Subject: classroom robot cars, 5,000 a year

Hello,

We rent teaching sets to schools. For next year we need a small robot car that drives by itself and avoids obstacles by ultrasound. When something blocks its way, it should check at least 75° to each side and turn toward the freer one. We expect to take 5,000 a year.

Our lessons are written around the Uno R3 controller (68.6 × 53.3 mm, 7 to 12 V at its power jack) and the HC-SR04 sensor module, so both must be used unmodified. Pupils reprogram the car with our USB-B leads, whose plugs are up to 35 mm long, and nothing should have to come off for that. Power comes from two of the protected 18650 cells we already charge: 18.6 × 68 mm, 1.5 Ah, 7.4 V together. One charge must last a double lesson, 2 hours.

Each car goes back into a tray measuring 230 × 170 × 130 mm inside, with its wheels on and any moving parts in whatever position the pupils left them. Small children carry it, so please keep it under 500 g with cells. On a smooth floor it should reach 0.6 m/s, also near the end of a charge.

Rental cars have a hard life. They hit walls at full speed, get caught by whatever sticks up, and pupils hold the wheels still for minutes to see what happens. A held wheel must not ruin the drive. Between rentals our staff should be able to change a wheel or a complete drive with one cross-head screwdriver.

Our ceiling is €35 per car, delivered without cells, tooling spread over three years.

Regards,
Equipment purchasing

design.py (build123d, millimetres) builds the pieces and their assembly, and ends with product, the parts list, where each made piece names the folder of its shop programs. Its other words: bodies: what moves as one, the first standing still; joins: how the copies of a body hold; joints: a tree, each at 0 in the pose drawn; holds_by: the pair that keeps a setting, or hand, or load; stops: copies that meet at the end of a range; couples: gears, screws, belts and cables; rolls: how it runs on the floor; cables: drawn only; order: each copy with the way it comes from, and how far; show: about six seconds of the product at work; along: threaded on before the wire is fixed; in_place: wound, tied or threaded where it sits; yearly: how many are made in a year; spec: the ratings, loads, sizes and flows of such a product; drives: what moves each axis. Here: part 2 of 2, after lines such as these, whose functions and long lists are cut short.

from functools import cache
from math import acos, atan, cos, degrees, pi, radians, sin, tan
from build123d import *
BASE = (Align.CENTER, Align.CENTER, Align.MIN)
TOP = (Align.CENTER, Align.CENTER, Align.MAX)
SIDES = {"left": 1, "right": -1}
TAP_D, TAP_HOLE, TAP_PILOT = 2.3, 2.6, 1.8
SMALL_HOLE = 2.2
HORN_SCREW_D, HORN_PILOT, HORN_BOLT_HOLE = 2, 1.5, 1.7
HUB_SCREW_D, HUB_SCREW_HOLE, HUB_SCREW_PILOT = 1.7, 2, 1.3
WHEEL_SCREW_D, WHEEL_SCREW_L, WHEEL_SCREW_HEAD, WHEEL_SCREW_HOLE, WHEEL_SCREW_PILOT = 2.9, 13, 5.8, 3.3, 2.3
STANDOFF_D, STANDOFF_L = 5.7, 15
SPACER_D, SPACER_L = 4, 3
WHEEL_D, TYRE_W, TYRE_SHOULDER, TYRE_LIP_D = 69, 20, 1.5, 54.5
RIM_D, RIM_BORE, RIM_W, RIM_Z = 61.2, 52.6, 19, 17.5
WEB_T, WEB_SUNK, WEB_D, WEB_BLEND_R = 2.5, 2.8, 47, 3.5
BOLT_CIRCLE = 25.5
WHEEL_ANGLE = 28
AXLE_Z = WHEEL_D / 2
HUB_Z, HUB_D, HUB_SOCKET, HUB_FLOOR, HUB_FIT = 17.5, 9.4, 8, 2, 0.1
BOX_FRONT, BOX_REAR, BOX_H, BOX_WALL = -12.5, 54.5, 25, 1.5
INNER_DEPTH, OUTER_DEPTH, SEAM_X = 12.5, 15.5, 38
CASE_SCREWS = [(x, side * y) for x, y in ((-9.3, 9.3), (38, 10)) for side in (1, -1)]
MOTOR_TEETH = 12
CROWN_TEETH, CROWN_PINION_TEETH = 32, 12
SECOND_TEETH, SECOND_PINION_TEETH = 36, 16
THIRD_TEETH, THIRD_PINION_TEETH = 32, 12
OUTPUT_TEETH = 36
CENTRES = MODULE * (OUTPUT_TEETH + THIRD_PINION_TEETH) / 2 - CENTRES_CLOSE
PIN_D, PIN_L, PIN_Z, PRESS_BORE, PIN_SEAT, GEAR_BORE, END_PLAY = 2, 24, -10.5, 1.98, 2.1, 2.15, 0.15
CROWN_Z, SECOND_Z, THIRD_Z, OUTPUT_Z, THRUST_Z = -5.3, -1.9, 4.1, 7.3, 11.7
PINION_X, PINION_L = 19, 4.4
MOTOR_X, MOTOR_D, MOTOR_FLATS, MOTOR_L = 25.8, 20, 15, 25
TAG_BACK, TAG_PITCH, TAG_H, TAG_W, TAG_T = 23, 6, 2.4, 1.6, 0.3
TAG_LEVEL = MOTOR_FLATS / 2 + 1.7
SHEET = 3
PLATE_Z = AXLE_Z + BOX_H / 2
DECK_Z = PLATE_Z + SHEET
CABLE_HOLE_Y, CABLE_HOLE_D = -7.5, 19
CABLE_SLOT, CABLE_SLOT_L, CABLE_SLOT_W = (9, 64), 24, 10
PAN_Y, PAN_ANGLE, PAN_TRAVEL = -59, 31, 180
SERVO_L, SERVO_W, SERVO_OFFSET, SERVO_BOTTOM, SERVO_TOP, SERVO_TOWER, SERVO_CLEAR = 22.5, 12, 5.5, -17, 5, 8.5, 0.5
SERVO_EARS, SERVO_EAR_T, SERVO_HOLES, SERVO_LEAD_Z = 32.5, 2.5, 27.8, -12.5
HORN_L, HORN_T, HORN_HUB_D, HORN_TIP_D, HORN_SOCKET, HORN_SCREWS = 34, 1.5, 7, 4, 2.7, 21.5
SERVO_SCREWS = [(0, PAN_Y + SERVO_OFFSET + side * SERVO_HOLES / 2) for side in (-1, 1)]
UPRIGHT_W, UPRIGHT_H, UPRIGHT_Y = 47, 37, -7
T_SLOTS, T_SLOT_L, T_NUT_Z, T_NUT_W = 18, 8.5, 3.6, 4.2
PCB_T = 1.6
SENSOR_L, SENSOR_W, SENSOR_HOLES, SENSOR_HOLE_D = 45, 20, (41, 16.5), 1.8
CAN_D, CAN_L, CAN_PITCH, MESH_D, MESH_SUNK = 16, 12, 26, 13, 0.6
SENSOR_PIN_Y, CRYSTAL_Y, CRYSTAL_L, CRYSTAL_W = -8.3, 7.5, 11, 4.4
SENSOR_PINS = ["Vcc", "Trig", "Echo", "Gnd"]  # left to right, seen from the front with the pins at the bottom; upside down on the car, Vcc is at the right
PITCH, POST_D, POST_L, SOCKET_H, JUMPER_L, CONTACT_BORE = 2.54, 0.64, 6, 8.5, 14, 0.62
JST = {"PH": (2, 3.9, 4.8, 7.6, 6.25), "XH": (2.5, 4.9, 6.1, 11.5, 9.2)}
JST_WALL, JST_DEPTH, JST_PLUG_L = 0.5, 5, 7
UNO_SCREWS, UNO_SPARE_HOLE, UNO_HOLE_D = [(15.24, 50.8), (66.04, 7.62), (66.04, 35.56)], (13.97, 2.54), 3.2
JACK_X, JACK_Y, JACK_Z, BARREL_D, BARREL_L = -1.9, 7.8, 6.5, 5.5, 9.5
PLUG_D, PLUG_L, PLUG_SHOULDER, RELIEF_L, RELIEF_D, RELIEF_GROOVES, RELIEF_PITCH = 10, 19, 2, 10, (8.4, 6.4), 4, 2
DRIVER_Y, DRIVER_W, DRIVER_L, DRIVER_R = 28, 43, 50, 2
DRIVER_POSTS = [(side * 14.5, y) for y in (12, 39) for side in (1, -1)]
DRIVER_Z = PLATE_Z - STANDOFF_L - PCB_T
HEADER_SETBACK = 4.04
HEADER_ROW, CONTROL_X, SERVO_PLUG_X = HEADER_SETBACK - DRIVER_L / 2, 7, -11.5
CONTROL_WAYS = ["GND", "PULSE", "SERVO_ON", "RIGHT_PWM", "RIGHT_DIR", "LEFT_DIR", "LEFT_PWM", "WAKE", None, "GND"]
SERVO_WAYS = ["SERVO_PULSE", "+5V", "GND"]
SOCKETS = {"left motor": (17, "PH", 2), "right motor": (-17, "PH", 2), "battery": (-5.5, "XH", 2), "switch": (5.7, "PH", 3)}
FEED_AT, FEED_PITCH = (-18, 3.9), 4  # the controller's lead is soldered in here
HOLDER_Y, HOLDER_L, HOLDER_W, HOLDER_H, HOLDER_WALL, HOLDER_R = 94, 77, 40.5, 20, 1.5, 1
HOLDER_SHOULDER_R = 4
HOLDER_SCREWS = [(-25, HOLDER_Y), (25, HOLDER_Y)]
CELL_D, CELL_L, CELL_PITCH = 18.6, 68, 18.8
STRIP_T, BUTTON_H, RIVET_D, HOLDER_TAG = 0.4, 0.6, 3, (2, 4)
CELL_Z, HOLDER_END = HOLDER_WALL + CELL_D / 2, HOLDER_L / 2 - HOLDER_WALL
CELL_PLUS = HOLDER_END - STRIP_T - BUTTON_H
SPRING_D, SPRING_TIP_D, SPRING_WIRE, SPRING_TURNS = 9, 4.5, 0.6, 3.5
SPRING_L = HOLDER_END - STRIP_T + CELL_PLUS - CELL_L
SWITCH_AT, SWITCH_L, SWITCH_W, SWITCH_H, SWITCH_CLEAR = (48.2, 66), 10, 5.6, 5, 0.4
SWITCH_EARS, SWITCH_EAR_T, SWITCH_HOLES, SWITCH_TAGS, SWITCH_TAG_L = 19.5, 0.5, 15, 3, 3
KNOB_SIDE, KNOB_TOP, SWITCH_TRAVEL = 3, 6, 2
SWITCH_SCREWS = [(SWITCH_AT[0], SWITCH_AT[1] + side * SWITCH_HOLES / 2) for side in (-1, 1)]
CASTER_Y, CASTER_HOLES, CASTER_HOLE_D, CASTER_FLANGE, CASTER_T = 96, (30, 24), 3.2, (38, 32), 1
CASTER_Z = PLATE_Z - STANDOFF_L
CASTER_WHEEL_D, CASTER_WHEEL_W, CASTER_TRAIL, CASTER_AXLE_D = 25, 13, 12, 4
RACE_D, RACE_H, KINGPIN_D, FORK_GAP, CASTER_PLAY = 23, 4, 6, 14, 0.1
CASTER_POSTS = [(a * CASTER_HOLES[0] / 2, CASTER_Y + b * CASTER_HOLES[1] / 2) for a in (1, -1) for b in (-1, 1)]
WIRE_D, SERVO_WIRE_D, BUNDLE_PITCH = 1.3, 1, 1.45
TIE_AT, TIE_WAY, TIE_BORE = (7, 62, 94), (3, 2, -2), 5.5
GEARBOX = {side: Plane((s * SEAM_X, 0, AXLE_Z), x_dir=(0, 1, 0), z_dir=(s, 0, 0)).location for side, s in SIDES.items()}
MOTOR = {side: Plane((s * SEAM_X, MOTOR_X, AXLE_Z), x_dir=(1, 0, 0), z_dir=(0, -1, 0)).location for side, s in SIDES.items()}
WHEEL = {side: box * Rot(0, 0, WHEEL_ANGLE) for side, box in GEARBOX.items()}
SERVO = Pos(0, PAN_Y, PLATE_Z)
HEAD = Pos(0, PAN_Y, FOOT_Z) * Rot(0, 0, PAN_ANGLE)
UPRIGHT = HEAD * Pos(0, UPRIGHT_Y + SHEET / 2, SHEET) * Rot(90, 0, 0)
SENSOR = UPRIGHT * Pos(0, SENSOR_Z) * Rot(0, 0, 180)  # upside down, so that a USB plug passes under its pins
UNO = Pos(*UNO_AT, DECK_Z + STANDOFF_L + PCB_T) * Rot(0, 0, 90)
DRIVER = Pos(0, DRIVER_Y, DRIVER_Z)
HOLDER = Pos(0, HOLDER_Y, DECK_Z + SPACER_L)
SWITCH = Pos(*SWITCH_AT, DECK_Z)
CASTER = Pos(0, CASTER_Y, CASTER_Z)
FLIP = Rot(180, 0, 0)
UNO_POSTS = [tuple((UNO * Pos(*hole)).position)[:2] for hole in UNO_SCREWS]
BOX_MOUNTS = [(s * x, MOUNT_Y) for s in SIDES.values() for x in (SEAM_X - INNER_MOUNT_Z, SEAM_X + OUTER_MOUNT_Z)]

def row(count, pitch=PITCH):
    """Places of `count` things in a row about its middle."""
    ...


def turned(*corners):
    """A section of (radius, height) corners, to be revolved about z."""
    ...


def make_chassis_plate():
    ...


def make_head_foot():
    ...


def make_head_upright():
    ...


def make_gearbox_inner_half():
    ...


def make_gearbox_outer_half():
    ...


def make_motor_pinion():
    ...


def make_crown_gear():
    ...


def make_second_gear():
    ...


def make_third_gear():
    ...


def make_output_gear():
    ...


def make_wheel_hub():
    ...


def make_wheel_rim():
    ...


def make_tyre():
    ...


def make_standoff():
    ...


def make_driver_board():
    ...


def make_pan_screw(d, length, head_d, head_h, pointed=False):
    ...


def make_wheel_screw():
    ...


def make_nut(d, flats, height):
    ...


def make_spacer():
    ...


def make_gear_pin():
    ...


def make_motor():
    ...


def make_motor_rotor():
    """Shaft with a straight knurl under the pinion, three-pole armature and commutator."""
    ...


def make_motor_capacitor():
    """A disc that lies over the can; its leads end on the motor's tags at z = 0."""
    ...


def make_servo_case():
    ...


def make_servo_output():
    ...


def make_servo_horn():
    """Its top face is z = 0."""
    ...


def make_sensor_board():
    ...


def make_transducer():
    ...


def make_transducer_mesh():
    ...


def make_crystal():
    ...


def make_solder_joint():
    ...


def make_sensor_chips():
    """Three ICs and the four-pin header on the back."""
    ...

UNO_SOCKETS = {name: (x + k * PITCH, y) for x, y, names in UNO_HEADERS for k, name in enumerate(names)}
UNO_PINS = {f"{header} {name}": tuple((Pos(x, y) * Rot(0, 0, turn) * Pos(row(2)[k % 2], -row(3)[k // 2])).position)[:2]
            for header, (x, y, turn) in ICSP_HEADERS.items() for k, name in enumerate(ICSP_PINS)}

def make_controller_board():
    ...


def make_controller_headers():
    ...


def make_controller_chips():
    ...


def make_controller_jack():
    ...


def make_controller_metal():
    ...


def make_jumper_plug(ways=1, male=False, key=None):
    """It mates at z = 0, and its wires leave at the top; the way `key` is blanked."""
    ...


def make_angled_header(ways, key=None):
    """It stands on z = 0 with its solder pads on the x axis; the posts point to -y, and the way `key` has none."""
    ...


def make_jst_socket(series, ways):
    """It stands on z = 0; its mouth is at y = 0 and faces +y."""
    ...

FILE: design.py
@cache
def make_jst_plug(series, ways):
    """Drawn as it sits in the socket, with its key in the socket's slot."""
    pitch, margin, height, _, _ = JST[series]
    width = (ways - 1) * pitch + margin
    with BuildPart() as plug:
        with Locations(Plane((0, -JST_DEPTH, height / 2), x_dir=(1, 0, 0), z_dir=(0, 1, 0))):
            Box(width - 2 * JST_WALL + 0.02, height - 2 * JST_WALL + 0.02, JST_PLUG_L, align=BASE)
            with Locations((0, JST_WALL - height / 2)):
                Box(width - margin - 0.6, 2 * JST_WALL, JST_PLUG_L, align=BASE)
    return plug.part


@cache
def make_barrel_plug():
    """The 5.5 x 2.1 barrel points to -z."""
    with BuildPart() as plug:
        neck, end = (d / 2 for d in RELIEF_D)
        revolve(turned((0, -BARREL_L), (BARREL_D / 2, -BARREL_L), (BARREL_D / 2, 0), (PLUG_D / 2, 0), (PLUG_D / 2 - 0.2, PLUG_L - PLUG_SHOULDER), (neck, PLUG_L),
                       (end, PLUG_L + RELIEF_L), (0, PLUG_L + RELIEF_L)), Axis.Z)
        for k in range(RELIEF_GROOVES):
            z = PLUG_L + 0.4 + RELIEF_PITCH * k
            revolve(turned((2.4, z), (PLUG_D, z), (PLUG_D, z + RELIEF_PITCH / 2), (2.4, z + RELIEF_PITCH / 2)), Axis.Z, mode=Mode.SUBTRACT)
        # Raised pad on top, ribbed grips on both sides
        with Locations((0, PLUG_D / 2 - 0.5, PLUG_L / 2)):
            Box(3.6, 1.8, 10)
        with Locations(*[(x, 0, 7 + z) for x in row(2, PLUG_D - 0.8) for z in row(9, 1)]):
            Box(1.2, 4.4, 0.5)
    return plug.part


@cache
def make_cable_tie():
    with BuildPart() as tie:
        Cylinder(TIE_BORE / 2 + 1, 2.5)
        with Locations((TIE_BORE / 2 + 2.2, 0)):
            Box(3.6, 4.4, 4.2)
        Hole(TIE_BORE / 2)
    return tie.part


# ---------------------------------------------------------------- bought: supply


@cache
def make_battery_holder():
    with BuildPart() as holder:
        with BuildSketch():
            RectangleRounded(HOLDER_L, HOLDER_W, HOLDER_R)
            with Locations(*[(x, 0) for x, _ in HOLDER_SCREWS]):
                Circle(SMALL_HOLE / 2, mode=Mode.SUBTRACT)
        extrude(amount=HOLDER_H)
        # The end walls rise above the sides in round shoulders
        with BuildSketch(Plane.YZ) as end_wall:
            Rectangle(HOLDER_W, HOLDER_H, align=(Align.CENTER, Align.MIN))
            fillet(end_wall.vertices().group_by(Axis.Y)[-1], HOLDER_SHOULDER_R)
        extrude(amount=HOLDER_L, both=True, mode=Mode.INTERSECT)
        with Locations((0, 0, HOLDER_H - HOLDER_SHOULDER_R)):
            Box(2 * HOLDER_END, HOLDER_W, HOLDER_SHOULDER_R, align=BASE, mode=Mode.SUBTRACT)
        with Locations((0, 0, HOLDER_WALL)):
            Box(2 * HOLDER_END, HOLDER_W - 2 * HOLDER_WALL, HOLDER_H, align=BASE, mode=Mode.SUBTRACT)
            Box(HOLDER_L / 2, 1.2, CELL_D / 4, align=BASE)
        # Beads that the cells snap under
        with Locations(*[(0, y, CELL_Z + 3.9) for y in row(2, HOLDER_W - 2 * HOLDER_WALL)]):
            Cylinder(0.6, HOLDER_L / 4, rotation=(0, 90, 0))
        for end in (1, -1):
            with Locations(*[Plane((end * HOLDER_L / 2, y, CELL_Z), z_dir=(end, 0, 0)) for y in row(2, CELL_PITCH)]):
                CounterBoreHole(RIVET_D / 2, 4, BUTTON_H, HOLDER_WALL)
        with Locations((HOLDER_L / 2, 0, HOLDER_TAG[1])):
            Box(2 * HOLDER_WALL, 7, 4, mode=Mode.SUBTRACT)
    return holder.part


@cache
def make_holder_contacts():
    """Two tags at the +x end, the link that puts the cells in series at the other, and a riveted button and spring for each cell."""
    with BuildPart() as contacts:
        with BuildSketch(Plane.YZ.offset(HOLDER_END)):
            for side in (1, -1):
                SlotArc(Edge.make_line((side * CELL_PITCH / 2, CELL_Z), (side * HOLDER_TAG[0], HOLDER_TAG[1])), RIVET_D + 0.4)
        extrude(amount=-STRIP_T)
        with BuildSketch(Plane.YZ.offset(-HOLDER_END)):
            with Locations((0, CELL_Z)):
                SlotCenterToCenter(CELL_PITCH, 2 * RIVET_D)
        extrude(amount=STRIP_T)
        for end in (1, -1):
            for side in (1, -1):
                with Locations(Plane((end * HOLDER_END, side * CELL_PITCH / 2, CELL_Z), z_dir=(end, 0, 0))):
                    if end == side:
                        Cylinder(RIVET_D + 0.5, STRIP_T + BUTTON_H, align=TOP)
                    else:
                        Cylinder(SPRING_D / 2 + SPRING_WIRE, STRIP_T, align=TOP)
                        with Locations(Pos(0, 0, -STRIP_T) * FLIP):
                            add(make_holder_spring())
                    Cylinder(RIVET_D / 2, HOLDER_WALL, align=BASE)
                    with Locations((0, 0, HOLDER_WALL)):
                        Cylinder(RIVET_D - 0.5, BUTTON_H, align=TOP)
    return contacts.part


@cache
def make_holder_spring():
    """The holder's conical coil as the cell's minus end compresses it; its foot is at z = 0."""
    height = SPRING_L - SPRING_WIRE / 2 + 0.04
    with BuildPart() as spring:
        with BuildLine() as coil:
            Helix(height / SPRING_TURNS, height, SPRING_D / 2, cone_angle=degrees(atan((SPRING_TIP_D - SPRING_D) / 2 / height)))
        with BuildSketch(Plane(coil.line @ 0, z_dir=coil.line % 0)):
            Circle(SPRING_WIRE / 2)
        sweep(is_frenet=True)
    return spring.part


@cache
def make_cell():
    """Its plus button is at z = 0."""
    with BuildPart() as cell:
        with Locations((0, 0, 1.2)):
            Cylinder(CELL_D / 2, CELL_L - 1.2, align=BASE)
        chamfer(cell.edges().filter_by(GeomType.CIRCLE), 0.4)
        Cylinder(3.3, 1.2, align=BASE)
    return cell.part


@cache
def make_switch_body():
    with BuildPart() as body:
        with BuildSketch():
            Rectangle(SWITCH_W, SWITCH_EARS)
            with GridLocations(0, SWITCH_HOLES, 1, 2):
                Circle(SMALL_HOLE / 2, mode=Mode.SUBTRACT)
        extrude(amount=SWITCH_EAR_T)
        Box(SWITCH_W, SWITCH_L, SWITCH_H, align=TOP)
        with GridLocations(0, SWITCH_TAGS, 1, 3):
            Box(0.4, 1.4, SWITCH_H + SWITCH_TAG_L, align=TOP)
        with Locations((0, 0, SWITCH_EAR_T)):
            Box(KNOB_SIDE + 0.06, KNOB_SIDE + SWITCH_TRAVEL, 4, align=TOP, mode=Mode.SUBTRACT)
    return body.part


@cache
def make_switch_knob():
    with BuildPart() as knob:
        with Locations((0, 0, SWITCH_EAR_T - 4)):
            Box(KNOB_SIDE, KNOB_SIDE, KNOB_TOP + 4 - SWITCH_EAR_T, align=BASE)
    return knob.part


# ---------------------------------------------------------------- bought: caster (the top of its flange is z = 0)


@cache
def make_caster_flange():
    with BuildPart() as flange:
        with BuildSketch():
            RectangleRounded(*CASTER_FLANGE, 4)
            with GridLocations(*CASTER_HOLES, 2, 2):
                Circle(CASTER_HOLE_D / 2, mode=Mode.SUBTRACT)
        extrude(amount=-CASTER_T)
        Cylinder(RACE_D / 2, RACE_H, align=TOP)
        fillet(flange.edges().group_by(Axis.Z)[0], 1.5)
        Hole(RACE_D / 2 - 2, RACE_H - 2)
        Cylinder(KINGPIN_D / 2, RACE_H + 2 * CASTER_T, align=TOP)
        with Locations((0, 0, -RACE_H - CASTER_T - CASTER_PLAY)):
            Cylinder(KINGPIN_D / 2 + 1.5, CASTER_T, align=TOP)
    return flange.part


@cache
def make_caster_fork():
    top, axle = -RACE_H - CASTER_PLAY / 2, CASTER_WHEEL_D / 2 - CASTER_Z
    with BuildPart() as fork:
        with Locations((0, 0, top)):
            Cylinder(RACE_D / 2, CASTER_T, align=TOP)
            Hole((KINGPIN_D + CASTER_PLAY) / 2)
        for x in (FORK_GAP / 2, -FORK_GAP / 2 - CASTER_T):
            with BuildSketch(Plane.YZ.offset(x)):
                Polygon((-8, top), (CASTER_TRAIL - 3, axle - 2.6), (CASTER_TRAIL + 4, axle), (8, top), align=None)
                with Locations((CASTER_TRAIL, axle)):
                    Circle(4)
            extrude(amount=CASTER_T, dir=(1, 0, 0))
        with Locations((0, CASTER_TRAIL, axle)):
            Cylinder(CASTER_AXLE_D / 2, FORK_GAP + 4 * CASTER_T, rotation=(0, 90, 0))
    return fork.part


@cache
def make_caster_wheel():
    with BuildPart() as wheel:
        Cylinder(CASTER_WHEEL_D / 2, CASTER_WHEEL_W)
        fillet(wheel.edges().filter_by(GeomType.CIRCLE), 2)
        with Locations(Pos(0, 0, CASTER_WHEEL_W / 2), FLIP * Pos(0, 0, CASTER_WHEEL_W / 2)):
            Cylinder(CASTER_WHEEL_D / 2 - 3.5, 4, align=TOP, mode=Mode.SUBTRACT)
        Cylinder(CASTER_AXLE_D, FORK_GAP - 2 * CASTER_PLAY)
        Hole((CASTER_AXLE_D + CASTER_PLAY) / 2)
    return wheel.part


# ---------------------------------------------------------------- places

# Each gear is turned so that its teeth meet the gaps of the one that it drives
THIRD_ANGLE = (180 - WHEEL_ANGLE * OUTPUT_TEETH) / THIRD_PINION_TEETH
SECOND_ANGLE = (180 - THIRD_ANGLE * THIRD_TEETH) / SECOND_PINION_TEETH
CROWN_ANGLE = (180 - SECOND_ANGLE * SECOND_TEETH) / CROWN_PINION_TEETH
PINION_ANGLE = (180 + CROWN_ANGLE * CROWN_TEETH) / MOTOR_TEETH

BOXES, MOTORS, WHEELS = GEARBOX.values(), MOTOR.values(), WHEEL.values()
WHEEL_SCREW_Z = RIM_Z + RIM_W - WEB_SUNK + (WHEEL_SCREW_HEAD - WHEEL_SCREW_HOLE) / 2
SENSOR_SCREWS = [(SENSOR_HOLES[0] / 2, y) for y in row(2, SENSOR_HOLES[1])]
CELLS = [HOLDER * Rot(0, 0, turn) * Pos(CELL_PLUS, CELL_PITCH / 2, CELL_Z) * Rot(0, -90, 0) for turn in (0, 180)]
BARREL_PLUG = UNO * Plane((JACK_X, JACK_Y, JACK_Z), x_dir=(0, -1, 0), z_dir=(-1, 0, 0)).location
SENSOR_PLUG = SENSOR * Pos(0, SENSOR_PIN_Y, -PCB_T - PITCH) * FLIP
DRIVER_TOP = DRIVER * Pos(0, 0, PCB_T)
CONTROL_HEADER, SERVO_HEADER = (DRIVER_TOP * Pos(x, HEADER_ROW) for x in (CONTROL_X, SERVO_PLUG_X))
ON_HEADER = Pos(0, -HEADER_SETBACK, PITCH / 2) * Rot(90, 0, 0)
CONTROL_KEY = CONTROL_WAYS.index(None)
SOCKET_PLACES = {name: DRIVER_TOP * Pos(x, DRIVER_L / 2) for name, (x, _, _) in SOCKETS.items()}
TIE = Plane(TIE_AT, x_dir=(0, -1, -1), z_dir=TIE_WAY).location

MALE_PLUGS = {name: UNO * Pos(*UNO_SOCKETS[name], SOCKET_H) for name in ("D12", "D11", "D9", "D8", "D7", "D3", "D2", "5V", "GND")}
FEMALE_PLUGS = {name: UNO * Pos(*UNO_PINS[name], PITCH) for name in ("USB ICSP GND", "USB ICSP 5V", "ICSP GND", "ICSP 5V")}
UNO_PLUGS = MALE_PLUGS | FEMALE_PLUGS


def at(place, x=0, y=0, z=0):
    return list((place * Pos(x, y, z)).position)


def way(place, x=0, y=0, z=1):
    return list((place * Pos(x, y, z)).position - place.position)


def copies(piece, *numbers):
    return [f"{piece}-{k}" for k in numbers]


def first(*pieces):
    return [f"{piece}-1" for piece in pieces]


# ---------------------------------------------------------------- wiring

UP, DOWN, FORWARD, BACK = [0, 0, 1], [0, 0, -1], [0, -1, 0], [0, 1, 0]
COLOURS = {"red": "#e0303c", "black": "#202020", "yellow": "#ffa81e", "orange": "#f4683c", "green": "#1fae96", "brown": "#6b3a2a"}


def wire(colour, *stations, start="frame", d=WIRE_D):
    """A wire through (point, direction) stations; the first lies on the body `start`."""
    through = [[start if k == 0 else "frame", list(point), list(Vector(*heading).normalized())] for k, (point, heading) in enumerate(stations)]
    return {"d": d, "finish": f"{COLOURS[colour]} plastic", "through": through}


def jst_end(socket, pole):
    """Where the wire leaves a plug's outer way, on its +x side (pole 1) or its -x side."""
    _, series, ways = SOCKETS[socket]
    pitch, _, height, _, _ = JST[series]
    return at(SOCKET_PLACES[socket], pole * (ways - 1) * pitch / 2, JST_PLUG_L - JST_DEPTH, height / 2)


def plug_top(name):
    return at(UNO_PLUGS[name], z=JUMPER_L)


def control_wire(colour, pin, name, *arch, tied=True, last=False):
    """From the controller through the tie and the slot, forward under the plate, and back into the driver's header at the first or last way of that name."""
    number = [k for k, net in enumerate(CONTROL_WAYS) if net == name][-last]
    lane = number - (number > CONTROL_KEY)
    across, over = (lane // 3 - 1) * BUNDLE_PITCH, (lane % 3 - 1) * BUNDLE_PITCH
    x, y, z = at(CONTROL_HEADER * ON_HEADER, row(len(CONTROL_WAYS))[number], 0, JUMPER_L)
    slot_x, slot_y, level = CONTROL_X + across, CABLE_SLOT[1] + over, PLATE_Z - 4.5 - over
    tie = [(at(TIE, -across, over), TIE_WAY)] if tied else []
    return wire(colour, (plug_top(pin), UP), *arch, *tie, ((slot_x + 6.5, slot_y + 2, 76), DOWN), ((slot_x, slot_y, DECK_Z), DOWN),
                ((slot_x, CABLE_SLOT[1] - 8, level), FORWARD), ((slot_x, 9, level), FORWARD), ((x, y - 3, PLATE_Z - 4), FORWARD), ((x, y - 8, z + 4.8), DOWN), ((x, y - 3, z), BACK), ((x, y, z), BACK))


def sensor_wire(colour, name, pin, rise, *loop):
    """From the head in an arch, `rise` above the middle of the four, that leaves slack for the pan; the spare length lies in a loop behind the controller."""
    k = SENSOR_PINS.index(name) - 1.5
    start = (at(SENSOR_PLUG, k * PITCH, 0, JUMPER_L), way(SENSOR_PLUG))
    return wire(colour, start, ((-11 - 1.5 * k, -12, 109 + rise), (0, 1, 0)), ((-11, 20, 99 + 2 * rise), (0, 1, -0.35)),
                ((-11 + 1.5 * k, 44, 83 + rise), (0, 1, -0.7)), ((-5, 64 - 1.5 * k, 75 + rise), (1, 0.5, -0.1)), *loop, (plug_top(pin), DOWN), start="head")


def servo_wire(colour, name):
    """From the front of the servo, round under it and back to the driver."""
    number = SERVO_WAYS.index(name)
    x, front, z = row(3, SERVO_WIRE_D)[number], PAN_Y + SERVO_OFFSET - SERVO_L / 2, PLATE_Z + SERVO_LEAD_Z
    end = at(SERVO_HEADER * ON_HEADER, row(3)[number], 0, JUMPER_L)
    return wire(colour, ((x, front + 1, z), FORWARD), ((x, front - 0.3, z), FORWARD), ((x, front - 3.5, z - 3.2), DOWN), ((x, front - 0.3, z - 6.4), BACK),
                ((x - 2, front + SERVO_L, z - 5.6), (-0.15, 1, 0.1)), (end, BACK), d=SERVO_WIRE_D)


def motor_wire(colour, side, pole):
    """From a motor tag through the notch in the gearbox, round to its socket."""
    s, socket = SIDES[side], f"{side} motor"
    x, z = s * (SEAM_X + pole * TAG_PITCH / 2), AXLE_Z + TAG_LEVEL
    return wire(colour, ((x, MOTOR_X + TAG_BACK + TAG_T / 2, z), BACK), ((x, BOX_REAR + 0.5, z), BACK), ((s * 27, 63 + pole, 38), (-s, 0, -0.4)), (jst_end(socket, -s * pole), FORWARD))


def feed_wire(colour, pole):
    """From its pad over the driver board and up through the plate to the barrel plug; it is cut to this length, which holds its loop back from the head."""
    x, y, z = at(DRIVER_TOP, FEED_AT[0], FEED_AT[1] + pole * FEED_PITCH / 2)
    side = pole * WIRE_D * 0.6
    plug_x, plug_y, plug_z = at(BARREL_PLUG, side, 0, PLUG_L + RELIEF_L)
    return wire(colour, ((x, y, z), UP), ((x + 5, y - 4, z + 8), (1, -1, 0.1)), ((side - 6, 12, PLATE_Z - 5), FORWARD), ((side - 3, CABLE_HOLE_Y + 2, DECK_Z - 1), (0.4, -1, 0.8)),
                ((plug_x - 9, plug_y + 14 + side, DECK_Z + 8), (1, -1, 0.25)), ((plug_x + 1, plug_y, plug_z - 9), (0.3, -1, 0.2)), ((plug_x + 1, plug_y - 4.4, plug_z - 4.4), (-0.15, 0, 1)), ((plug_x, plug_y, plug_z), BACK))


def battery_wire(colour, pole):
    """From a tag of the holder round its corner, down through the slot and into the driver."""
    x, y, z = at(HOLDER, HOLDER_END, pole * HOLDER_TAG[0], HOLDER_TAG[1])
    out, front = HOLDER_L / 2 + 5 + pole, HOLDER_Y - HOLDER_W / 2
    return wire(colour, ((x, y, z), (1, 0, 0)), ((out, y - 7, z + 1), FORWARD), ((out - 3, front - 1 - pole, z + 3), (-0.7, -1, 0.2)), ((26, front - 7 - pole, z + 5), (-1, -0.1, 0)),
                ((CABLE_SLOT[0] + 7, CABLE_SLOT[1] - pole, DECK_Z), DOWN), ((6, 67 - pole, 38 + pole), (-1, 0, -0.2)), (jst_end("battery", pole), FORWARD))


def switch_wire(colour, tag, pole):
    """From the switch's middle tag, and from the one that it meets with the knob to the rear, to the driver."""
    start = at(SWITCH, -0.2, tag * SWITCH_TAGS, 1 - SWITCH_H - SWITCH_TAG_L)
    return wire(colour, (start, (-1, 0, 0)), ((22, 68 - pole, 35), (-1, -0.1, -0.3)), (jst_end("switch", pole), FORWARD))


CABLES = [
    control_wire("green", "USB ICSP GND", "GND", ((-17, 16, 100), (0, 1, 0.8)), ((-10, 40, 102), (0.5, 1, -0.15))),
    control_wire("yellow", "USB ICSP 5V", "SERVO_ON", ((-16, 18, 105), (0, 1, 0.9)), ((-14, 38, 107), (0.4, 1, -0.15))),
    control_wire("orange", "D12", "RIGHT_DIR", ((-16, 33, 110), (0.4, 1, 0)), ((-5, 49, 104), (0.7, 1, -0.4))),
    control_wire("yellow", "D11", "RIGHT_PWM", ((-8, 41, 102), (0.6, 1, 0.1))),
    control_wire("red", "D9", "PULSE", ((-10, 44, 104), (0.7, 1, 0))),
    control_wire("yellow", "D8", "LEFT_DIR", ((-11, 48, 102), (0.7, 1, 0.1))),
    control_wire("red", "D3", "LEFT_PWM", ((-11, 54, 100), (1, 0.7, 0.1))),
    control_wire("red", "ICSP 5V", "WAKE", ((2, 52, 95), (0.3, -0.2, 1)), ((9, 55, 103), (1, 0.4, 0)), ((20, 62, 93), (0.2, 0.4, -1)), tied=False),
    control_wire("black", "ICSP GND", "GND", ((6, 53, 92), (0.2, -0.2, 1)), ((13, 54, 98), (1, 0.5, 0)), ((19, 64, 91), (0.1, 0.4, -1)), tied=False, last=True),
    sensor_wire("orange", "Vcc", "5V", -0.5, ((10, 60, 78), (1, -0.5, 0.6)), ((18, 51, 96), (0.3, -0.8, 1)), ((25, 36, 107), (0.6, -1, 0))),
    sensor_wire("red", "Trig", "D7", 0.5, ((3, 68, 83), UP), ((-3, 62, 94), (-0.8, -0.7, 0.5)), ((-13, 44, 98), (-0.6, -1, 0))),
    sensor_wire("black", "Echo", "D2", 1.5, ((1, 66, 82), UP), ((-4, 62, 92), (-0.8, -0.7, 0.5)), ((-14, 54, 97), (-0.8, -0.8, -0.1))),
    sensor_wire("green", "Gnd", "GND", -1.5, ((11, 59, 76), (1, -0.5, 0.6)), ((19, 51, 94), (0.3, -0.8, 1)), ((26, 38, 104), (0.6, -1, 0))),
    servo_wire("orange", "SERVO_PULSE"),
    servo_wire("red", "+5V"),
    servo_wire("brown", "GND"),
    *[motor_wire(colour, side, pole) for side in SIDES for colour, pole in (("red", 1), ("black", -1))],
    feed_wire("red", 1),
    feed_wire("black", -1),
    battery_wire("red", 1),
    battery_wire("black", -1),
    switch_wire("red", 0, 1),
    switch_wire("black", 1, -1),
]

if __name__ == "__main__":
    tapping_screw = make_pan_screw(TAP_D, 8, 4.4, 1.9, True)
    case_screw = make_pan_screw(TAP_D, 20, 4.4, 1.9, True)
    hub_screw = make_pan_screw(HUB_SCREW_D, 8, 3.2, 1.4, True)
    horn_screw = make_pan_screw(HORN_SCREW_D, 6, 3.8, 1.65, True)
    small_screw, servo_screw, small_nut = make_pan_screw(1.6, 6, 3.2, 1.3), make_pan_screw(1.6, 8, 3.2, 1.3), make_nut(1.6, 3.2, 1.3)
    m2_screw, m2_nut = make_pan_screw(2, 10, 4, 1.6), make_nut(2, 4, 1.6)
    assembly = Compound(children=[
        Pos(0, 0, PLATE_Z) * make_chassis_plate(),  # Chassis plate-1
        *[box * FLIP * make_gearbox_inner_half() for box in BOXES],  # Gearbox inner half
        *[box * make_gearbox_outer_half() for box in BOXES],  # Gearbox outer half
        *[box * Pos(x, 0, PIN_Z) * make_gear_pin() for box in BOXES for x in (0, CENTRES)],  # Gear pin
        *[box * Pos(*place, -INNER_DEPTH) * FLIP * case_screw for box in BOXES for place in CASE_SCREWS],  # Case screw
        *[motor * make_motor() for motor in MOTORS],  # Motor
        *[motor * make_motor_rotor() for motor in MOTORS],  # Motor rotor
        *[motor * Pos(0, TAG_LEVEL - 0.5, TAG_T / 2 - TAG_BACK) * make_motor_capacitor() for motor in MOTORS],  # Motor capacitor
        *[box * Pos(PINION_X + PINION_L, 0, 0) * Rot(PINION_ANGLE, -90, 0) * make_motor_pinion() for box in BOXES],  # Motor pinion
        *[box * Pos(CENTRES, 0, CROWN_Z) * Rot(0, 0, CROWN_ANGLE) * make_crown_gear() for box in BOXES],  # Crown gear
        *[box * Pos(0, 0, SECOND_Z) * Rot(0, 0, SECOND_ANGLE) * make_second_gear() for box in BOXES],  # Second gear
        *[box * Pos(CENTRES, 0, THIRD_Z) * Rot(0, 0, THIRD_ANGLE) * make_third_gear() for box in BOXES],  # Third gear
        *[wheel * Pos(0, 0, OUTPUT_Z) * make_output_gear() for wheel in WHEELS],  # Output gear
        *[wheel * Pos(0, 0, HUB_Z) * make_wheel_hub() for wheel in WHEELS],  # Wheel hub
        *[wheel * Pos(0, 0, HUB_Z + HUB_SOCKET + HUB_FLOOR) * hub_screw for wheel in WHEELS],  # Hub screw
        *[wheel * Pos(0, 0, RIM_Z) * make_wheel_rim() for wheel in WHEELS],  # Wheel rim
        *[wheel * Pos(0, 0, RIM_Z + TYRE_W / 2) * make_tyre() for wheel in WHEELS],  # Tyre
        *[wheel * Pos(x, 0, WHEEL_SCREW_Z) * make_wheel_screw() for wheel in WHEELS for x in row(2, BOLT_CIRCLE)],  # Wheel screw
        *[Pos(*place, DECK_Z) * tapping_screw for place in BOX_MOUNTS],  # Gearbox screw
        *[Pos(*place, DECK_Z) * make_standoff() for place in UNO_POSTS],  # Standoff
        *[Pos(*place, PLATE_Z - STANDOFF_L) * make_standoff() for place in DRIVER_POSTS + CASTER_POSTS],  # Standoff
        *[Pos(*place, PLATE_Z) * FLIP * tapping_screw for place in UNO_POSTS],  # Standoff screw
        *[Pos(*place, DECK_Z) * tapping_screw for place in DRIVER_POSTS + CASTER_POSTS],  # Standoff screw
        CASTER * make_caster_flange(),  # Caster flange-1
        CASTER * make_caster_fork(),  # Caster fork-1
        Pos(0, CASTER_Y + CASTER_TRAIL, CASTER_WHEEL_D / 2) * Rot(0, 90, 0) * make_caster_wheel(),  # Caster wheel-1
        *[Pos(*place, CASTER_Z - CASTER_T) * FLIP * tapping_screw for place in CASTER_POSTS],  # Caster screw
        DRIVER * make_driver_board(),  # Driver board-1
        CONTROL_HEADER * make_angled_header(len(CONTROL_WAYS), CONTROL_KEY),  # Control header-1
        SERVO_HEADER * make_angled_header(len(SERVO_WAYS)),  # Servo header-1
        *[SOCKET_PLACES[f"{side} motor"] * make_jst_socket(*SOCKETS["left motor"][1:]) for side in SIDES],  # Motor socket
        *[SOCKET_PLACES[f"{side} motor"] * make_jst_plug(*SOCKETS["left motor"][1:]) for side in SIDES],  # Motor plug
        SOCKET_PLACES["battery"] * make_jst_socket(*SOCKETS["battery"][1:]),  # Power socket-1
        SOCKET_PLACES["battery"] * make_jst_plug(*SOCKETS["battery"][1:]),  # Power plug-1
        SOCKET_PLACES["switch"] * make_jst_socket(*SOCKETS["switch"][1:]),  # Switch socket-1
        SOCKET_PLACES["switch"] * make_jst_plug(*SOCKETS["switch"][1:]),  # Switch plug-1
        CONTROL_HEADER * ON_HEADER * make_jumper_plug(len(CONTROL_WAYS), key=CONTROL_KEY),  # Control plug-1
        SERVO_HEADER * ON_HEADER * make_jumper_plug(len(SERVO_WAYS)),  # Servo plug-1
        *[Pos(*place, DRIVER_Z) * FLIP * tapping_screw for place in DRIVER_POSTS],  # Driver screw
        UNO * make_controller_board(),  # Controller board-1
        UNO * make_controller_headers(),  # Controller headers-1
        UNO * make_controller_chips(),  # Controller chips-1
        UNO * make_controller_metal(),  # Controller metal parts-1
        UNO * Pos(JACK_X, JACK_Y) * make_controller_jack(),  # Controller jack-1
        *[UNO * Pos(*place) * tapping_screw for place in UNO_SCREWS],  # Controller screw
        BARREL_PLUG * make_barrel_plug(),  # Barrel plug-1
        *[place * make_jumper_plug(male=True) for place in MALE_PLUGS.values()],  # Male jumper plug
        *[place * make_jumper_plug() for place in FEMALE_PLUGS.values()],  # Female jumper plug
        TIE * make_cable_tie(),  # Cable tie-1
        HOLDER * make_battery_holder(),  # Battery holder-1
        HOLDER * make_holder_contacts(),  # Holder contacts-1
        *[cell * make_cell() for cell in CELLS],  # Cell
        *[Pos(*place, DECK_Z) * make_spacer() for place in HOLDER_SCREWS],  # Spacer
        *[Pos(*place, DECK_Z + SPACER_L + HOLDER_WALL) * m2_screw for place in HOLDER_SCREWS],  # Holder screw
        *[Pos(*place, PLATE_Z) * FLIP * m2_nut for place in HOLDER_SCREWS],  # Holder nut
        SWITCH * make_switch_body(),  # Switch body-1
        SWITCH * Pos(0, SWITCH_TRAVEL / 2) * make_switch_knob(),  # Switch knob-1
        *[Pos(*place, DECK_Z + SWITCH_EAR_T) * small_screw for place in SWITCH_SCREWS],  # Switch screw
        *[Pos(*place, PLATE_Z) * Rot(180, 0, 90) * small_nut for place in SWITCH_SCREWS],  # Switch nut
        SERVO * make_servo_case(),  # Servo case-1
        SERVO * Rot(0, 0, PAN_ANGLE) * make_servo_output(),  # Servo output-1
        *[Pos(*place, DECK_Z) * servo_screw for place in SERVO_SCREWS],  # Servo screw
        *[Pos(*place, PLATE_Z - SERVO_EAR_T) * Rot(180, 0, 90) * small_nut for place in SERVO_SCREWS],  # Servo nut
        HEAD * make_servo_horn(),  # Servo horn-1
        HEAD * horn_screw,  # Horn screw-1
        HEAD * make_head_foot(),  # Head foot-1
        *[HEAD * Pos(x, 0, SHEET) * small_screw for x in row(2, HORN_SCREWS)],  # Foot screw
        *[HEAD * Pos(x, 0, -HORN_T) * FLIP * small_nut for x in row(2, HORN_SCREWS)],  # Foot nut
        UPRIGHT * make_head_upright(),  # Head upright-1

        *[HEAD * Pos(x, UPRIGHT_Y) * FLIP * m2_screw for x in row(2, T_SLOTS)],  # Upright screw
        *[HEAD * Pos(x, UPRIGHT_Y, SHEET + T_NUT_Z) * m2_nut for x in row(2, T_SLOTS)],  # Upright nut
        SENSOR * make_sensor_board(),  # Sensor board-1
        *[SENSOR * Pos(x, 0) * make_transducer() for x in row(2, CAN_PITCH)],  # Ultrasonic transducer
        *[SENSOR * Pos(x, 0, CAN_L - 2 * MESH_SUNK) * make_transducer_mesh() for x in row(2, CAN_PITCH)],  # Transducer mesh
        SENSOR * Pos(0, CRYSTAL_Y) * make_crystal(),  # Sensor crystal-1
        *[SENSOR * Pos(x, SENSOR_PIN_Y) * make_solder_joint() for x in row(len(SENSOR_PINS))],  # Sensor solder joint
        SENSOR * make_sensor_chips(),  # Sensor chips and header-1
        SENSOR_PLUG * make_jumper_plug(len(SENSOR_PINS)),  # Sensor plug-1
        *[SENSOR * Pos(*place, SHEET) * small_screw for place in SENSOR_SCREWS],  # Sensor screw
        *[SENSOR * Pos(*place, -PCB_T) * FLIP * small_nut for place in SENSOR_SCREWS],  # Sensor nut
    ])

# ---------------------------------------------------------------- product


def made(folder, material, finish):
    return {"folder": folder, "material": material, "finish": finish}


def bought(name, finish, material, grams, **more):
    return {"bought": name, "finish": finish, "material": material, "grams": grams, **more}


ORANGE, WHITE, BLACK = "#ff8a2b plastic", "#f2eee8 plastic", "#262628 plastic"
MOTOR_UNIT = "130-size brushed DC motor 6 V (9 V at most) 9600 rpm, 2.7 W, 3 ohm, anisotropic ferrite magnets, knurled shaft"
SERVO_UNIT = "SG90 micro servo 5 V with potentiometer, 0.127 N m"
SENSOR_UNIT = "HC-SR04 ultrasonic sensor module 5 V 15 mA"
UNO_UNIT = "Uno R3 controller module 7 to 12 V"
HOLDER_UNIT = "battery holder for two 18650 cells in series, with spring clips"
SWITCH_UNIT = "SS12F15 slide switch with detent, 50 V 0.5 A"
CASTER_UNIT = "swivel castor, 25 mm nylon wheel"
TAPPING_SCREW = {"bought": "TAPPING 2.3x8"}

PIECES = {
    "Chassis plate": made("chassis_plate", "polycarbonate", "clear"),
    "Head foot": made("head_foot", "polycarbonate", "clear"),
    "Head upright": made("head_upright", "polycarbonate", "clear"),
    "Gearbox inner half": made("gearbox_inner_half", "ABS", ORANGE),
    "Gearbox outer half": made("gearbox_outer_half", "ABS", ORANGE),
    "Motor pinion": made("motor_pinion", "acetal (POM)", WHITE),
    "Crown gear": made("crown_gear", "acetal (POM)", WHITE),
    "Second gear": made("second_gear", "acetal (POM)", WHITE),
    "Third gear": made("third_gear", "acetal (POM)", WHITE),
    "Output gear": made("output_gear", "acetal (POM)", WHITE),
    "Wheel hub": made("wheel_hub", "ABS", ORANGE),
    "Wheel rim": made("wheel_rim", "ABS", ORANGE),
    "Tyre": made("tyre", "silicone", "#fcb8a4 translucent plastic"),
    "Standoff": made("standoff", "PA6", WHITE),
    "Driver board": made("driver_board", "FR4", "#1c5a8c plastic"),
    "Motor": bought(MOTOR_UNIT, "zinc steel", "steel", 12),
    "Motor rotor": bought(MOTOR_UNIT, "steel", "steel", 5),
    "Motor capacitor": bought("ceramic suppression capacitor 100 nF 50 V", "#c98a3c plastic", "ceramic", 0.1),
    "Servo case": bought(SERVO_UNIT, "#2850c8 plastic", "ABS", 8.5),
    "Servo output": bought(SERVO_UNIT, WHITE, "PA6", 0.5),
    "Servo horn": bought("two-arm horn, 20-tooth spline", WHITE, "PA6", 0.4),
    "Sensor board": bought(SENSOR_UNIT, "#1f5573 plastic", "FR4", 2.8),
    "Ultrasonic transducer": bought(SENSOR_UNIT, "aluminium", "aluminium", 2.2),
    "Transducer mesh": bought(SENSOR_UNIT, BLACK, "steel", 0.1),
    "Sensor crystal": bought(SENSOR_UNIT, "nickel", "steel", 0.5),
    "Sensor solder joint": bought(SENSOR_UNIT, "nickel", "copper", 0.01),
    "Sensor chips and header": bought(SENSOR_UNIT, BLACK, "PBT-GF30", 0.9),
    "Controller board": bought(UNO_UNIT, "#1a6a9c plastic", "FR4", 11.5),
    "Controller headers": bought(UNO_UNIT, BLACK, "PBT-GF30", 3.5),
    "Controller chips": bought(UNO_UNIT, BLACK, "PBT-GF30", 4),
    "Controller metal parts": bought(UNO_UNIT, "nickel", "steel", 4.5),
    "Controller jack": bought(UNO_UNIT, BLACK, "PBT-GF30", 1.5),
    "Control header": bought("pin header 1x10, 2.54 mm, right angle, one pin left out as a key", BLACK, "PBT-GF30", 0.7),
    "Servo header": bought("pin header 1x3, 2.54 mm, right angle", BLACK, "PBT-GF30", 0.2),
    "Power socket": bought("JST XH connector socket S2B-XH-A, 3 A", WHITE, "PA6", 0.4),
    "Power plug": bought("JST XH connector plug XHP-2, 3 A", WHITE, "PA6", 0.2),
    "Motor socket": bought("JST PH connector socket S2B-PH-K, 2 A", WHITE, "PA6", 0.2),
    "Motor plug": bought("JST PH connector plug PHR-2, 2 A", WHITE, "PA6", 0.1),
    "Switch socket": bought("JST PH connector socket S3B-PH-K, 2 A", WHITE, "PA6", 0.3),
    "Switch plug": bought("JST PH connector plug PHR-3, 2 A", WHITE, "PA6", 0.15),
    "Control plug": bought("jumper connector 1x10, 2.54 mm, female, with a keying plug in one way", BLACK, "PA6", 1.3),
    "Servo plug": bought("jumper connector 1x3, 2.54 mm, female", BLACK, "PA6", 0.4),
    "Sensor plug": bought("jumper connector 1x4, 2.54 mm, female", BLACK, "PA6", 0.5),
    "Male jumper plug": bought("jumper connector 1x1, 2.54 mm, male", BLACK, "PA6", 0.15),
    "Female jumper plug": bought("jumper connector 1x1, 2.54 mm, female", BLACK, "PA6", 0.15),
    "Barrel plug": bought("DC barrel plug 5.5 x 2.1, moulded on its lead", BLACK, "PVC", 4),
    "Cable tie": bought("cable tie 2.5 x 100, trimmed", WHITE, "PA6", 0.2),
    "Battery holder": bought(HOLDER_UNIT, BLACK, "ABS", 10),
    "Holder contacts": bought(HOLDER_UNIT, "nickel", "spring steel", 2.3),
    "Cell": bought("Li-ion cell 18650 3.7 V 1.5 Ah with protection circuit and PTC thermistor", "#303238 plastic", "steel", 40),
    "Switch body": bought(SWITCH_UNIT, "nickel", "steel", 0.9),
    "Switch knob": bought(SWITCH_UNIT, BLACK, "PA6", 0.1),
    "Caster flange": bought(CASTER_UNIT, "zinc steel", "steel", 12),
    "Caster fork": bought(CASTER_UNIT, "zinc steel", "steel", 8),
    "Caster wheel": bought(CASTER_UNIT, WHITE, "PA6", 5),
    "Spacer": bought("nylon spacer 2.2 x 4 x 3", WHITE, "PA6", 0.03),
    "Gear pin": bought("steel axle pin 2 x 24, knurled at one end", "steel", "steel", 0.6),
    "Case screw": {"bought": "TAPPING 2.3x20"},
    "Hub screw": {"bought": "TAPPING 1.7x8"},
    "Wheel screw": bought("countersunk tapping screw ST2.9 x 13, cross recess", "chrome", "steel", 0.6, threads=[
        {"male": True, "d": WHEEL_SCREW_D, "pitch": -1.1, "from": [0, 0, (WHEEL_SCREW_D - WHEEL_SCREW_HEAD) / 2], "to": [0, 0, -WHEEL_SCREW_L]}]),
    **{f"{use} screw": TAPPING_SCREW for use in ("Gearbox", "Standoff", "Caster", "Driver", "Controller")},
    "Horn screw": {"bought": "TAPPING 2x6"},
    "Servo screw": {"bought": "ISO7045 M1.6x8"},
    **{f"{use} screw": {"bought": "ISO7045 M1.6x6"} for use in ("Switch", "Foot", "Sensor")},
    **{f"{use} nut": {"bought": "ISO4032 M1.6"} for use in ("Switch", "Foot", "Sensor", "Servo")},
    **{f"{use} screw": {"bought": "ISO7045 M2x10"} for use in ("Holder", "Upright")},
    **{f"{use} nut": {"bought": "ISO4032 M2"} for use in ("Holder", "Upright")},
}

SENSOR_PARTS = first("Sensor board", "Sensor crystal", "Sensor chips and header") + copies("Ultrasonic transducer", 1, 2) + copies("Transducer mesh", 1, 2) + copies("Sensor solder joint", 1, 2, 3, 4)
UNO_PARTS = first("Controller board", "Controller headers", "Controller chips", "Controller metal parts", "Controller jack")
JUMPER_PLUGS = copies("Male jumper plug", *range(1, len(MALE_PLUGS) + 1)) + copies("Female jumper plug", *range(1, len(FEMALE_PLUGS) + 1))
JST_SOCKETS, JST_PLUGS = (first(f"Power {part}", f"Switch {part}") + copies(f"Motor {part}", 1, 2) for part in ("socket", "plug"))
HEAD_FRONT, HEAD_BACK = way(SENSOR), way(SENSOR, z=-1)


def hinge(name, place, axis, on="frame", **more):
    return {"name": name, "type": "hinge", "on": on, "moves": name, "at": place, "axis": axis, **more}


def put(names, side=None, travel=30):
    return {"put": names, "from": side, "travel": travel} if side else {"put": names}


def drive_train(side):
    """Bodies, joins, joints, couples and steps of assembly of one gearbox and its wheel."""
    s, n = SIDES[side], list(SIDES).index(side) + 1
    out, inward, axle, pin = [s, 0, 0], [-s, 0, 0], at(GEARBOX[side]), at(GEARBOX[side], CENTRES)
    inner, outer, motor, shaft, capacitor, pinion, crown, second, third, output, hub, hub_screw, rim, tyre = (f"{piece}-{n}" for piece in (
        "Gearbox inner half", "Gearbox outer half", "Motor", "Motor rotor", "Motor capacitor", "Motor pinion", "Crown gear", "Second gear", "Third gear",
        "Output gear", "Wheel hub", "Hub screw", "Wheel rim", "Tyre"))
    pins, wheel_screws = copies("Gear pin", 2 * n - 1, 2 * n), copies("Wheel screw", 2 * n - 1, 2 * n)
    wheel, third_gear, second_gear, crown_gear, rotor = (f"{side} {name}" for name in ("wheel", "third gear", "second gear", "crown gear", "rotor"))
    return {
        "bodies": {wheel: [output, hub, hub_screw, rim, tyre, *wheel_screws], third_gear: [third], second_gear: [second], crown_gear: [crown], rotor: [shaft, pinion]},
        "joins": [[pins[0], inner, "press"], [pins[1], inner, "press"], [pinion, shaft, "press"], [capacitor, motor, "solder"],
                  [tyre, rim, "press"]],  # the tyre is stretched on and grips by its own tension
        "joints": [hinge(wheel, axle, [1, 0, 0]), hinge(third_gear, pin, [1, 0, 0]), hinge(second_gear, axle, [1, 0, 0]), hinge(crown_gear, pin, [1, 0, 0]), hinge(rotor, at(MOTOR[side]), BACK)],
        "couples": [
            {"follows": third_gear, "drive": wheel, "ratio": -OUTPUT_TEETH / THIRD_PINION_TEETH, "between": [third, output]},
            {"follows": second_gear, "drive": third_gear, "ratio": -THIRD_TEETH / SECOND_PINION_TEETH, "between": [second, third]},
            {"follows": crown_gear, "drive": second_gear, "ratio": -SECOND_TEETH / CROWN_PINION_TEETH, "between": [crown, second]},
            {"follows": rotor, "drive": crown_gear, "ratio": s * CROWN_TEETH / MOTOR_TEETH, "between": [pinion, crown]}],
        # The wheel gives 0.195 N m an ampere above the idle 0.08 A: rated at 0.48 A, peak at the bridge's limit of 0.6 A; the tyre slips near 0.05 N m
        # Speed without load at 6 V, to which the controller's PWM holds the motor (71% on full cells)
        "drive": {"joint": wheel, "by": [motor, shaft], "rated": 0.078, "peak": 0.098, "speed": 1200},
        # The gears are greased as they go in; the grease isn't drawn
        "box steps": [
            {"group": f"{side} motor", "steps": [put([motor, shaft]), put([pinion], FORWARD, 12), put([capacitor], UP, 10)]},
            {"group": f"{side} gearbox", "steps": [
                put([inner]), put(pins, out), put([crown], out), put([second], out), put([f"@{side} motor"], out), put([third], out), put([output], out), put([outer], out, 40),
                put(copies("Case screw", *range(4 * n - 3, 4 * n + 1)), inward)]},
            put([f"@{side} gearbox"], DOWN, 40), put(copies("Gearbox screw", 2 * n - 1, 2 * n), UP)],
        "wheel steps": [
            put([hub], out), put([hub_screw], out),
            {"group": f"{side} tyred rim", "steps": [put([rim]), put([tyre], out)]}, put([f"@{side} tyred rim"], out), put(wheel_screws, out)],
    }


LEFT, RIGHT = (drive_train(side) for side in SIDES)

product = {
    "name": "Ultrasonic obstacle-avoiding robot car",
    "yearly": 5000,
    "pieces": PIECES,
    "bodies": {
        "frame": ["Chassis plate-1"],
        **LEFT["bodies"],
        **RIGHT["bodies"],
        "head": first("Servo output", "Servo horn", "Horn screw", "Head foot", "Head upright", "Sensor plug") + SENSOR_PARTS
        + [copy for piece in ("Foot screw", "Foot nut", "Upright screw", "Upright nut", "Sensor screw", "Sensor nut") for copy in copies(piece, 1, 2)],
        "caster swivel": ["Caster fork-1"],
        "caster wheel": ["Caster wheel-1"],
        "power switch": ["Switch knob-1"],
    },
    "joins": [
        *LEFT["joins"],
        *RIGHT["joins"],
        *[[part, "Driver board-1", "solder"] for part in first("Control header", "Servo header") + JST_SOCKETS],
        *[[plug, socket, "press"] for plug, socket in zip(JST_PLUGS, JST_SOCKETS)],
        *[[plug, "Controller headers-1", "press"] for plug in JUMPER_PLUGS],
        ["Control plug-1", "Control header-1", "press"],
        ["Servo plug-1", "Servo header-1", "press"],
        ["Sensor plug-1", "Sensor chips and header-1", "press"],
        ["Barrel plug-1", "Controller jack-1", "press"],
        *[[f"Cell-{k}", "Battery holder-1", "snap"] for k in (1, 2)],
    ],
    "joints": [
        *LEFT["joints"],
        *RIGHT["joints"],
        # The head stands on the servo's nylon horn alone, which bears its own knocks but bends under about 3 N at the upright's top
        {"name": "pan", "type": "hinge", "on": "frame", "moves": "head", "at": at(HEAD), "axis": UP, "range": [-PAN_TRAVEL / 2 - PAN_ANGLE, PAN_TRAVEL / 2 - PAN_ANGLE]},
        hinge("caster swivel", at(CASTER), UP),
        hinge("caster wheel", [0, CASTER_Y + CASTER_TRAIL, CASTER_WHEEL_D / 2], [1, 0, 0], on="caster swivel"),
        {"name": "power switch", "type": "slide", "on": "frame", "moves": "power switch", "at": at(SWITCH), "axis": BACK, "range": [-SWITCH_TRAVEL, 0], "holds_by": ["Switch knob-1", "Switch body-1"]},
    ],
    "stops": [{"joint": "power switch", "at": end, "between": ["Switch knob-1", "Switch body-1"]} for end in (-SWITCH_TRAVEL, 0)],
    "couples": LEFT["couples"] + RIGHT["couples"],
    # The servo's peak is its stall torque; its rated torque is an estimate, half of that
    "drives": [LEFT["drive"], RIGHT["drive"], {"joint": "pan", "by": ["Servo case-1", "Servo output-1"], "rated": 0.06, "peak": 0.127, "speed": 460}],
    "rolls": {"along": FORWARD, "wheels": [["left wheel", "Tyre-1"], ["right wheel", "Tyre-2"], ["caster wheel", "Caster wheel-1"]]},
    # Rails
    #   7.4 V (8.4 full, 6.6 spent), 0.55 A running and 2 A at most: two protected cells to the driver's J1 (3 A), its 2 A fuse, Q2 against reversed cells, and Q1.
    #   The slide switch, on J7, pulls the gate of Q1 (4 A) down and carries under 0.1 mA; it cuts every rail. There is no other stop.
    #   9 V, 0.1 A: the driver's step-up converter, from J2 through the barrel plug to the controller; it holds when a start pulls spent cells down to 5.8 V.
    #   5 V, 2 A: the driver's step-down converter, for the servo alone.
    #   5 V, 0.05 A: the controller's regulator, for the sensor, and on J6 for the inputs that wake the bridge and the servo's converter.
    # Loads
    #   Left and right motor: the DRV8848's 1 A bridges on J3 and J4, a red and black pair each; 0.15 A running, 0.48 A at rated torque (0.7 W in the winding).
    #   The bridges chop at 0.6 A, so that a jammed motor takes 1.1 W and stays near 65 C; with both jammed the chip loses 0.7 W and stays under 90 C.
    #   Speed and direction come to J6 from D3 and D8 (left) and from D11 and D12 (right); D3 and D11 are the PWM pins of timer 2, which the servo leaves free.
    #   The left pair has 10 kilohms to ground on the driver, so that the two bridges wake as separate ones while the controller's pins are still open.
    #   Servo: three-core lead to J5, 0.75 A stalled; its pulse comes from D9 through J6 and 1 kilohm.
    #   Sensor: four jumpers to the controller; Vcc on 5V, Trig on D7, Echo on D2, Gnd on GND.
    "cables": CABLES,
    "order": [
        put(["Chassis plate-1"]),
        put(copies("Standoff", 1, 2, 3), UP), put(copies("Standoff screw", 1, 2, 3), DOWN),
        put(copies("Standoff", 4, 5, 6, 7), DOWN), put(copies("Standoff screw", 4, 5, 6, 7), UP),
        put(first("Switch body", "Switch knob"), UP), put(copies("Switch screw", 1, 2), UP), put(copies("Switch nut", 1, 2), DOWN),
        put(first("Servo case", "Servo output"), DOWN), put(copies("Servo screw", 1, 2), UP), put(copies("Servo nut", 1, 2), DOWN),
        {"group": "driver", "steps": [put(["Driver board-1"]), put(first("Control header", "Servo header") + JST_SOCKETS, UP)]},
        put(["@driver"], DOWN), put(copies("Driver screw", 1, 2, 3, 4), DOWN),
        *LEFT["box steps"],
        *RIGHT["box steps"],
        put(first("Control plug", "Servo plug"), FORWARD, 15), put(["Switch plug-1", *copies("Motor plug", 1, 2)], BACK, 15),
        put(copies("Standoff", 8, 9, 10, 11), DOWN), put(copies("Standoff screw", 8, 9, 10, 11), UP),
        put(copies("Spacer", 1, 2), UP), put(first("Battery holder", "Holder contacts"), UP),
        put(copies("Holder screw", 1, 2), UP, 40), put(copies("Holder nut", 1, 2), DOWN), put(["Power plug-1"], BACK, 15),
        put(first("Caster flange", "Caster fork", "Caster wheel"), DOWN), put(copies("Caster screw", 1, 2, 3, 4), DOWN, 40),
        put(UNO_PARTS, UP), put(copies("Controller screw", 1, 2, 3), UP),
        put(["Barrel plug-1"], FORWARD, 15), *[put([plug], UP, 25) for plug in JUMPER_PLUGS],
        {"group": "bracket", "steps": [
            put(["Head foot-1"]), put(["Servo horn-1"], DOWN), put(copies("Foot screw", 1, 2), UP), put(copies("Foot nut", 1, 2), DOWN),
            put(["Head upright-1"], UP), put(copies("Upright nut", 1, 2), HEAD_FRONT, 15), put(copies("Upright screw", 1, 2), DOWN)]},
        put(["@bracket"], UP), put(["Horn screw-1"], UP, 45),
        put(SENSOR_PARTS, HEAD_BACK, 15), put(copies("Sensor screw", 1, 2), HEAD_FRONT, 20),
        put(copies("Sensor nut", 1, 2), HEAD_BACK, 10), put(["Sensor plug-1"], way(SENSOR_PLUG), 10),
        *LEFT["wheel steps"],
        *RIGHT["wheel steps"],
        {"put": ["Cable tie-1"], "in_place": "tied"},
        put(["Cell-1"], UP), put(["Cell-2"], UP),
    ],
    "show": [
        {"move": {"roll": 120, "pan": -PAN_ANGLE}, "seconds": 1.5},
        {"move": {"pan": -PAN_ANGLE - 75}, "seconds": 0.8},
        {"move": {"pan": 75 - PAN_ANGLE}, "seconds": 1.2},
        {"move": {"pan": -PAN_ANGLE}, "seconds": 0.7},
        {"move": {"roll": 0}, "seconds": 1.5},
        {"move": {"pan": 0}, "seconds": 0.4},
    ],
    "spec": {"grams": 450, "size": [151, 211, None], "volts": 7.4, "run_hours": 2},
}
